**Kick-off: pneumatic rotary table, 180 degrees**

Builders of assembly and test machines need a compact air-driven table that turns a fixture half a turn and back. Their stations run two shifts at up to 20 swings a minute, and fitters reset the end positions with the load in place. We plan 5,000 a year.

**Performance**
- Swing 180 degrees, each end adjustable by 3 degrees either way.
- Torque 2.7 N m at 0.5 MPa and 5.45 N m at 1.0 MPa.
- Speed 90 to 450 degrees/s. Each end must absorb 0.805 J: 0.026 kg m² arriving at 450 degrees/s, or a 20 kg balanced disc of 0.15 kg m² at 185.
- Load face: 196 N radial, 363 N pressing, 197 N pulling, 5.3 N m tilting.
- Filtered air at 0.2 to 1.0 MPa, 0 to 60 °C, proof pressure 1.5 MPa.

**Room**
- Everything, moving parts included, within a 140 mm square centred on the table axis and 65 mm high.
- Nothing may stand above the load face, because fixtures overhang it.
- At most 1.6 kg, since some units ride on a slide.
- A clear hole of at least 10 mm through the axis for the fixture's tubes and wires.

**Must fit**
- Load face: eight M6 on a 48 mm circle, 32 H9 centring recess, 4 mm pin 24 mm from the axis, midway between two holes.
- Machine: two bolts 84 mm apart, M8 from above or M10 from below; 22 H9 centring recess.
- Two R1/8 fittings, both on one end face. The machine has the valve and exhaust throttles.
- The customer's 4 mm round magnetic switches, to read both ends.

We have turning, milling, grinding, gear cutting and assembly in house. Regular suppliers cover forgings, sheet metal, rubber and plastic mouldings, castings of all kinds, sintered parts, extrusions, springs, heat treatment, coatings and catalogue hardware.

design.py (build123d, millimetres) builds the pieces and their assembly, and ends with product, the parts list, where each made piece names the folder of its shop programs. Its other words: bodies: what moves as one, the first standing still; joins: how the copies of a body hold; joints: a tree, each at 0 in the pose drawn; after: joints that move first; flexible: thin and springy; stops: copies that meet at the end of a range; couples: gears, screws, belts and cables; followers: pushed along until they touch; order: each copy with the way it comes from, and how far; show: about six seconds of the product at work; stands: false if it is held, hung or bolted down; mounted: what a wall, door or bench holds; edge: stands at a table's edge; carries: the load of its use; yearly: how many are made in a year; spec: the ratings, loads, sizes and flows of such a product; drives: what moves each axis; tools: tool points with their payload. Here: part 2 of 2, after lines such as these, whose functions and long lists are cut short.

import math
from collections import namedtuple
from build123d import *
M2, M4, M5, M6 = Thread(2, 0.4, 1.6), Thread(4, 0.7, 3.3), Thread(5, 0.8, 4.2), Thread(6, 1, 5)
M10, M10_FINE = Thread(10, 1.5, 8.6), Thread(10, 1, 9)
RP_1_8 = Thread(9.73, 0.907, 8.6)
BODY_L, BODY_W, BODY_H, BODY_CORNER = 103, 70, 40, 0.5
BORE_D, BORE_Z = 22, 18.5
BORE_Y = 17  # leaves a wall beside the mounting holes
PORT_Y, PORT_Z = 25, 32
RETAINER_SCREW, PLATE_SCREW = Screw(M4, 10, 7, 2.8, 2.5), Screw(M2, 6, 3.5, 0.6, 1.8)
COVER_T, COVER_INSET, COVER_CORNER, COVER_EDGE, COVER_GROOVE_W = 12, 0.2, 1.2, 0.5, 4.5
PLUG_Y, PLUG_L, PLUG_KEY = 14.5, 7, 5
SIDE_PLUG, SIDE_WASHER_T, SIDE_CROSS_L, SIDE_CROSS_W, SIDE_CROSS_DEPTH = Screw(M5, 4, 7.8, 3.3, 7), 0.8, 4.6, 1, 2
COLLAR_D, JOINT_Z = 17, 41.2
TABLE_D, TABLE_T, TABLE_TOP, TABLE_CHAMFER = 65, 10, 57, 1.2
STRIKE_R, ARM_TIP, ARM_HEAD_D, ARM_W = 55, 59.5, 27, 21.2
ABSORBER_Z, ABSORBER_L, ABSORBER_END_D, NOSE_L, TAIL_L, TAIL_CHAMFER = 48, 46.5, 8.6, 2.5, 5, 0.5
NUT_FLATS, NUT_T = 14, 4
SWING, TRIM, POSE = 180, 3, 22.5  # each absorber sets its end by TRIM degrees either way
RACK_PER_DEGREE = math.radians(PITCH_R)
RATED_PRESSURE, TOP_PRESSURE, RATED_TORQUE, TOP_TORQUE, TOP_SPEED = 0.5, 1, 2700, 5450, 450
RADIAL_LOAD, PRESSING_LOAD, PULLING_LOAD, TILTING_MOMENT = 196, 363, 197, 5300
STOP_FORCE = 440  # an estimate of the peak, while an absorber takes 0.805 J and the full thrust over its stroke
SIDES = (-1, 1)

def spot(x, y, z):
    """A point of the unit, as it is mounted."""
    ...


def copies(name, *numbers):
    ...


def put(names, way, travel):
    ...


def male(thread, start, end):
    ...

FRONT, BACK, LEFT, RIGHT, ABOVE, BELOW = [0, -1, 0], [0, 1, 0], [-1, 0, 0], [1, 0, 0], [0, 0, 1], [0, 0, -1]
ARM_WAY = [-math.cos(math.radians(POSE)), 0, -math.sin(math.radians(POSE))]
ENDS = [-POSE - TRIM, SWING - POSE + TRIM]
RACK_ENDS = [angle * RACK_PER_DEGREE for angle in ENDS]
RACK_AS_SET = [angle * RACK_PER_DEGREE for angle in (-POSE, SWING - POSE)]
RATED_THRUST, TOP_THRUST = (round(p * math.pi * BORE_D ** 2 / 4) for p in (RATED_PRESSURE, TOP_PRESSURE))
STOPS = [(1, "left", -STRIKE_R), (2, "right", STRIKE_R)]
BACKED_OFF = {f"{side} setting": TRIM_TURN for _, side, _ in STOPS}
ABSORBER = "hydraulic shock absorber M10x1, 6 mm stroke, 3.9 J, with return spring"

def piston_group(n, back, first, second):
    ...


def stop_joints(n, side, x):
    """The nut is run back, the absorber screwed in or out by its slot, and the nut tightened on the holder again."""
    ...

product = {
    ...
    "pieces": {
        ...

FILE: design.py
        "Arm screw": {"bought": "ISO4762 M5x35", "finish": "stainless steel"},
        "Cover screw": {"bought": "ISO4762 M5x16", "finish": "stainless steel"},
        "Holder screw": {"bought": "ISO4762 M6x16", "finish": "stainless steel"},
        "Retainer screw": {"bought": "DIN 7984 low-head socket screw M4x10", "material": "alloy steel 42CrMo4", "finish": "blackened steel",
                           "threads": male(M4, 0, -RETAINER_SCREW.length)},
        "Plate screw": {"bought": "miniature cross-recess pan-head screw No. 0 M2x6", "material": "steel", "finish": "zinc steel",
                        "threads": male(M2, 0, -PLATE_SCREW.length)},
        "Taper plug": {"bought": "hexagon socket taper plug R1/8 with thread sealant", "material": "steel", "finish": "nickel",
                       "threads": male(RP_1_8, 0, -PLUG_L)},
        "Side plug": {"bought": "port plug M5 with captive NBR sealing washer", "material": "brass", "finish": "nickel",
                      "threads": male(M5, 0, -SIDE_PLUG.length)},
        "Shock absorber": {"bought": ABSORBER, "material": "steel", "finish": "blackened steel", "grams": 20,
                           "threads": male(M10_FINE, NOSE_L, ABSORBER_L - TAIL_L)},
        "Absorber rod": {"bought": ABSORBER, "material": "steel", "finish": "chrome", "grams": 2},
        "Absorber fill screw": {"bought": ABSORBER, "material": "steel", "finish": "zinc steel"},
        "Lock nut": {"bought": "thin hexagon nut M10x1, 14 across flats", "material": "steel", "finish": "nickel",
                     "threads": [{"male": False, "d": M10_FINE.d, "pitch": M10_FINE.pitch, "from": [0, 0, 0], "to": [0, 0, NUT_T]}]},
    },
    "bodies": {
        "frame": ["Body-1"],
        "table": ["Table-1", "Pinion-1", "Parallel pin-1", "Arm-1", "Upper bearing inner ring-1", "Lower bearing inner ring-1",
                  *copies("Table screw", 1, 2, 3, 4, 5, 6), *copies("Arm screw", 1, 2)],
        "upper rack": ["Rack piston-1", "Magnet-1", "Push ring-1", *copies("Piston seal", 1, 2), *copies("Wear ring", 1, 2)],
        "lower rack": ["Rack piston-2", "Magnet-2", "Push ring-2", *copies("Piston seal", 3, 4), *copies("Wear ring", 3, 4)],
        **{f"{side} absorber": [f"Shock absorber-{n}", f"Absorber fill screw-{n}"] for n, side, _ in STOPS},
        **{f"{side} nut": [f"Lock nut-{n}"] for n, side, _ in STOPS},
        **{f"{side} rod": [f"Absorber rod-{n}"] for n, side, _ in STOPS},
    },
    "joins": [
        ["Lower bearing outer ring-1", "Body-1", "press"],
        ["Upper bearing inner ring-1", "Pinion-1", "press"],
        ["Parallel pin-1", "Pinion-1", "press"],
        *[[f"Push ring-{n}", f"Rack piston-{n}", "press"] for n in (1, 2)],
        *[[f"{seal}-{n}", "Body-1", "press"] for seal in ("Bore O-ring", "Passage O-ring", "Port gasket") for n in (1, 2)],
        *[[f"Seal retainer-{n}", f"Port gasket-{n}", "press"] for n in (1, 2)],
    ],
    "joints": [
        {"name": "swing", "type": "hinge", "on": "frame", "moves": "table", "at": spot(0, 0, JOINT_Z), "axis": FRONT,
         "range": ENDS, "after": BACKED_OFF},
        {"name": "upper rack", "type": "slide", "on": "frame", "moves": "upper rack", "at": spot(0, BORE_Y, BORE_Z), "axis": LEFT,
         "range": RACK_ENDS, "after": BACKED_OFF},
        {"name": "lower rack", "type": "slide", "on": "frame", "moves": "lower rack", "at": spot(0, -BORE_Y, BORE_Z), "axis": RIGHT,
         "range": RACK_ENDS, "after": BACKED_OFF},
        *[joint for stop in STOPS for joint in stop_joints(*stop)],
    ],
    "couples": [
        {"follows": "swing", "drive": "upper rack", "ratio": 1 / RACK_PER_DEGREE, "between": ["Pinion-1", "Rack piston-1"]},
        {"follows": "lower rack", "drive": "swing", "ratio": RACK_PER_DEGREE, "between": ["Rack piston-2", "Pinion-1"]},
    ],
    "followers": [{"joint": f"{side} rod", "between": [f"Absorber rod-{n}", "Arm-1"], "toward": -1} for n, side, _ in STOPS],
    "stops": [{"joint": "swing", "at": angle, "between": ["Arm-1", f"Shock absorber-{n}"]} for n, angle in enumerate(ENDS, 1)],
    # Thrusts are before friction; the two give the table 3.34 N m at 0.5 MPa, of which 2.85 to 2.95 is left after it.
    "drives": [{"joint": joint, "by": ["Body-1", f"Rack piston-{n}"], "rated": RATED_THRUST, "peak": TOP_THRUST,
                "speed": round(TOP_SPEED * RACK_PER_DEGREE), "brake": False} for n, joint in enumerate(("upper rack", "lower rack"), 1)],
    "tools": [{"on": "Table-1", "at": spot(0, 0, TABLE_TOP), "payload_kg": 20}],  # balanced about the axis, and throttled to the stops' 0.805 J
    # Seals, bores and teeth are greased, and every screw goes in with medium thread locker
    "order": [
        piston_group(1, ABOVE, LEFT, RIGHT),
        piston_group(2, BELOW, RIGHT, LEFT),
        {"group": "pinion", "steps": [
            {"put": ["Pinion-1"]}, put(["Parallel pin-1"], FRONT, 15),
            put(["Upper bearing outer ring-1", "Upper bearing inner ring-1"], FRONT, 15),
        ]},
        {"group": "end cover", "steps": [
            {"put": ["End cover-1"]}, put(["Plate seal-1"], RIGHT, 12), put(["Channel plate-1"], RIGHT, 12),
            put(copies("Plate screw", 1, 2), RIGHT, 15),
        ]},
        {"group": "port cover", "steps": [
            {"put": ["Port cover-1"]}, put(copies("Taper plug", 1, 2), RIGHT, 15),
            put(["Side plug-1"], BELOW, 10), put(["Side plug-2"], ABOVE, 10),
        ]},
        {"put": ["Body-1"]},
        put(["Lower bearing outer ring-1", "Lower bearing inner ring-1"], FRONT, 45),
        # Each piston goes in on a setting rod, pegged and screwed to its end. The rod's flange, located in the
        # cover's screw holes, lands on the body and holds depth and roll until the pinion is in
        put(["@piston 1"], RIGHT, 90),
        put(["@piston 2"], LEFT, 90),
        put(["@pinion"], FRONT, 45),  # clocked by its pin, it slides in without force, the coned ends of its teeth first
        put(["Bearing retainer-1"], FRONT, 15),
        put(copies("Retainer screw", 1, 2, 3, 4), FRONT, 20),  # crosswise to 0.6 N m, which puts 3 kN on the outer ring
        put(["Table-1"], FRONT, 15),
        put(copies("Table screw", 1, 2, 3, 4, 5, 6), FRONT, 25),  # crosswise to 1.5 N m, which puts 9 kN on the inner ring
        put([*copies("Bore O-ring", 1, 2), *copies("Passage O-ring", 1, 2)], LEFT, 10),
        put(["@end cover"], LEFT, 15),
        put(copies("Cover screw", 1, 2, 3, 4), LEFT, 25),
        put(copies("Port gasket", 1, 2), RIGHT, 10),
        put(copies("Seal retainer", 1, 2), RIGHT, 10),
        put(["@port cover"], RIGHT, 15),
        put(copies("Cover screw", 5, 6, 7, 8), RIGHT, 25),  # no air yet: the pistons have no stops of their own
        put(["Arm-1"], ARM_WAY, 45),
        put(copies("Arm screw", 1, 2), ARM_WAY, 55),
        put(["Holder-1"], FRONT, 25),
        put(copies("Holder screw", 1, 2), FRONT, 30),
        *[put([f"Shock absorber-{n}", f"Absorber rod-{n}", f"Absorber fill screw-{n}"], ABOVE, 45) for n in (1, 2)],
        put(copies("Lock nut", 1, 2), ABOVE, 20),  # tightened to 3.14 N m, once both ends are set with the air off, turning the table by hand
        # Last, with the arm on its absorber, each port is proved at 1.5 MPa, for leaks outward and to the other.
    ],
    "show": [
        {"move": {"upper rack": RACK_AS_SET[0]}, "seconds": 0.6},
        {"move": {"upper rack": RACK_AS_SET[1]}, "seconds": 1.8},
        {"move": {"upper rack": RACK_AS_SET[0]}, "seconds": 1.4},
        {"move": {"upper rack": RACK_AS_SET[1]}, "seconds": 1},
        {"move": {"upper rack": 0}, "seconds": 1.2},
    ],
    "carries": [{"on": ["Table-1"], "newtons": RADIAL_LOAD}, {"on": ["Table-1"], "newtons": PRESSING_LOAD, "way": BACK},
                {"on": ["Table-1"], "newtons": PULLING_LOAD, "way": FRONT}],
    "stands": False,
    "mounted": ["Body-1"],  # by two bolts through its base
    "edge": [0, -1, BODY_H],  # the host machine leaves the arm's sweep free
    "spec": {
        "grams": 1450,
        "size": [BODY_L + 2 * COVER_T, TABLE_TOP, None],
        "mates": [["Table-1", "PCD 48"], ["Body-1", "M10"], ["Port cover-1", "Rp1/8"]],
        "work": [{"drive": "upper rack", "by": "fluid", "out": "swing", "travel": SWING + 2 * TRIM, "newtons": RATED_TORQUE, "rated": 2 * RATED_THRUST}],
        "loads": [
            {"in": "Body-1", "bar": 10 * TOP_PRESSURE},  # only in the four chambers and their passages, never round the pinion
            {"joint": "swing", "newton_metres": TOP_TORQUE / 1000},
            {"on": "Table-1", "newtons": RADIAL_LOAD, "way": BELOW, "at": spot(0, 0, TABLE_TOP + TILTING_MOMENT / RADIAL_LOAD)},
            {"on": "Shock absorber-1", "newtons": STOP_FORCE, "way": ABOVE, "at": spot(-STRIKE_R, ARM_HEAD_D / 2, ABSORBER_Z)},
        ],
        # Each port feeds the near chamber on its own side and the far chamber on the other.
        "flows": [{"of": "air", "bar": 10 * TOP_PRESSURE, "bore": 1, "in": spot(BODY_L / 2 + COVER_T - 1, side * PORT_Y, PORT_Z),
                   "out": spot(end * (BODY_L / 2 - 2), end * side * BORE_Y, BORE_Z)} for side in SIDES for end in SIDES],
    },
}
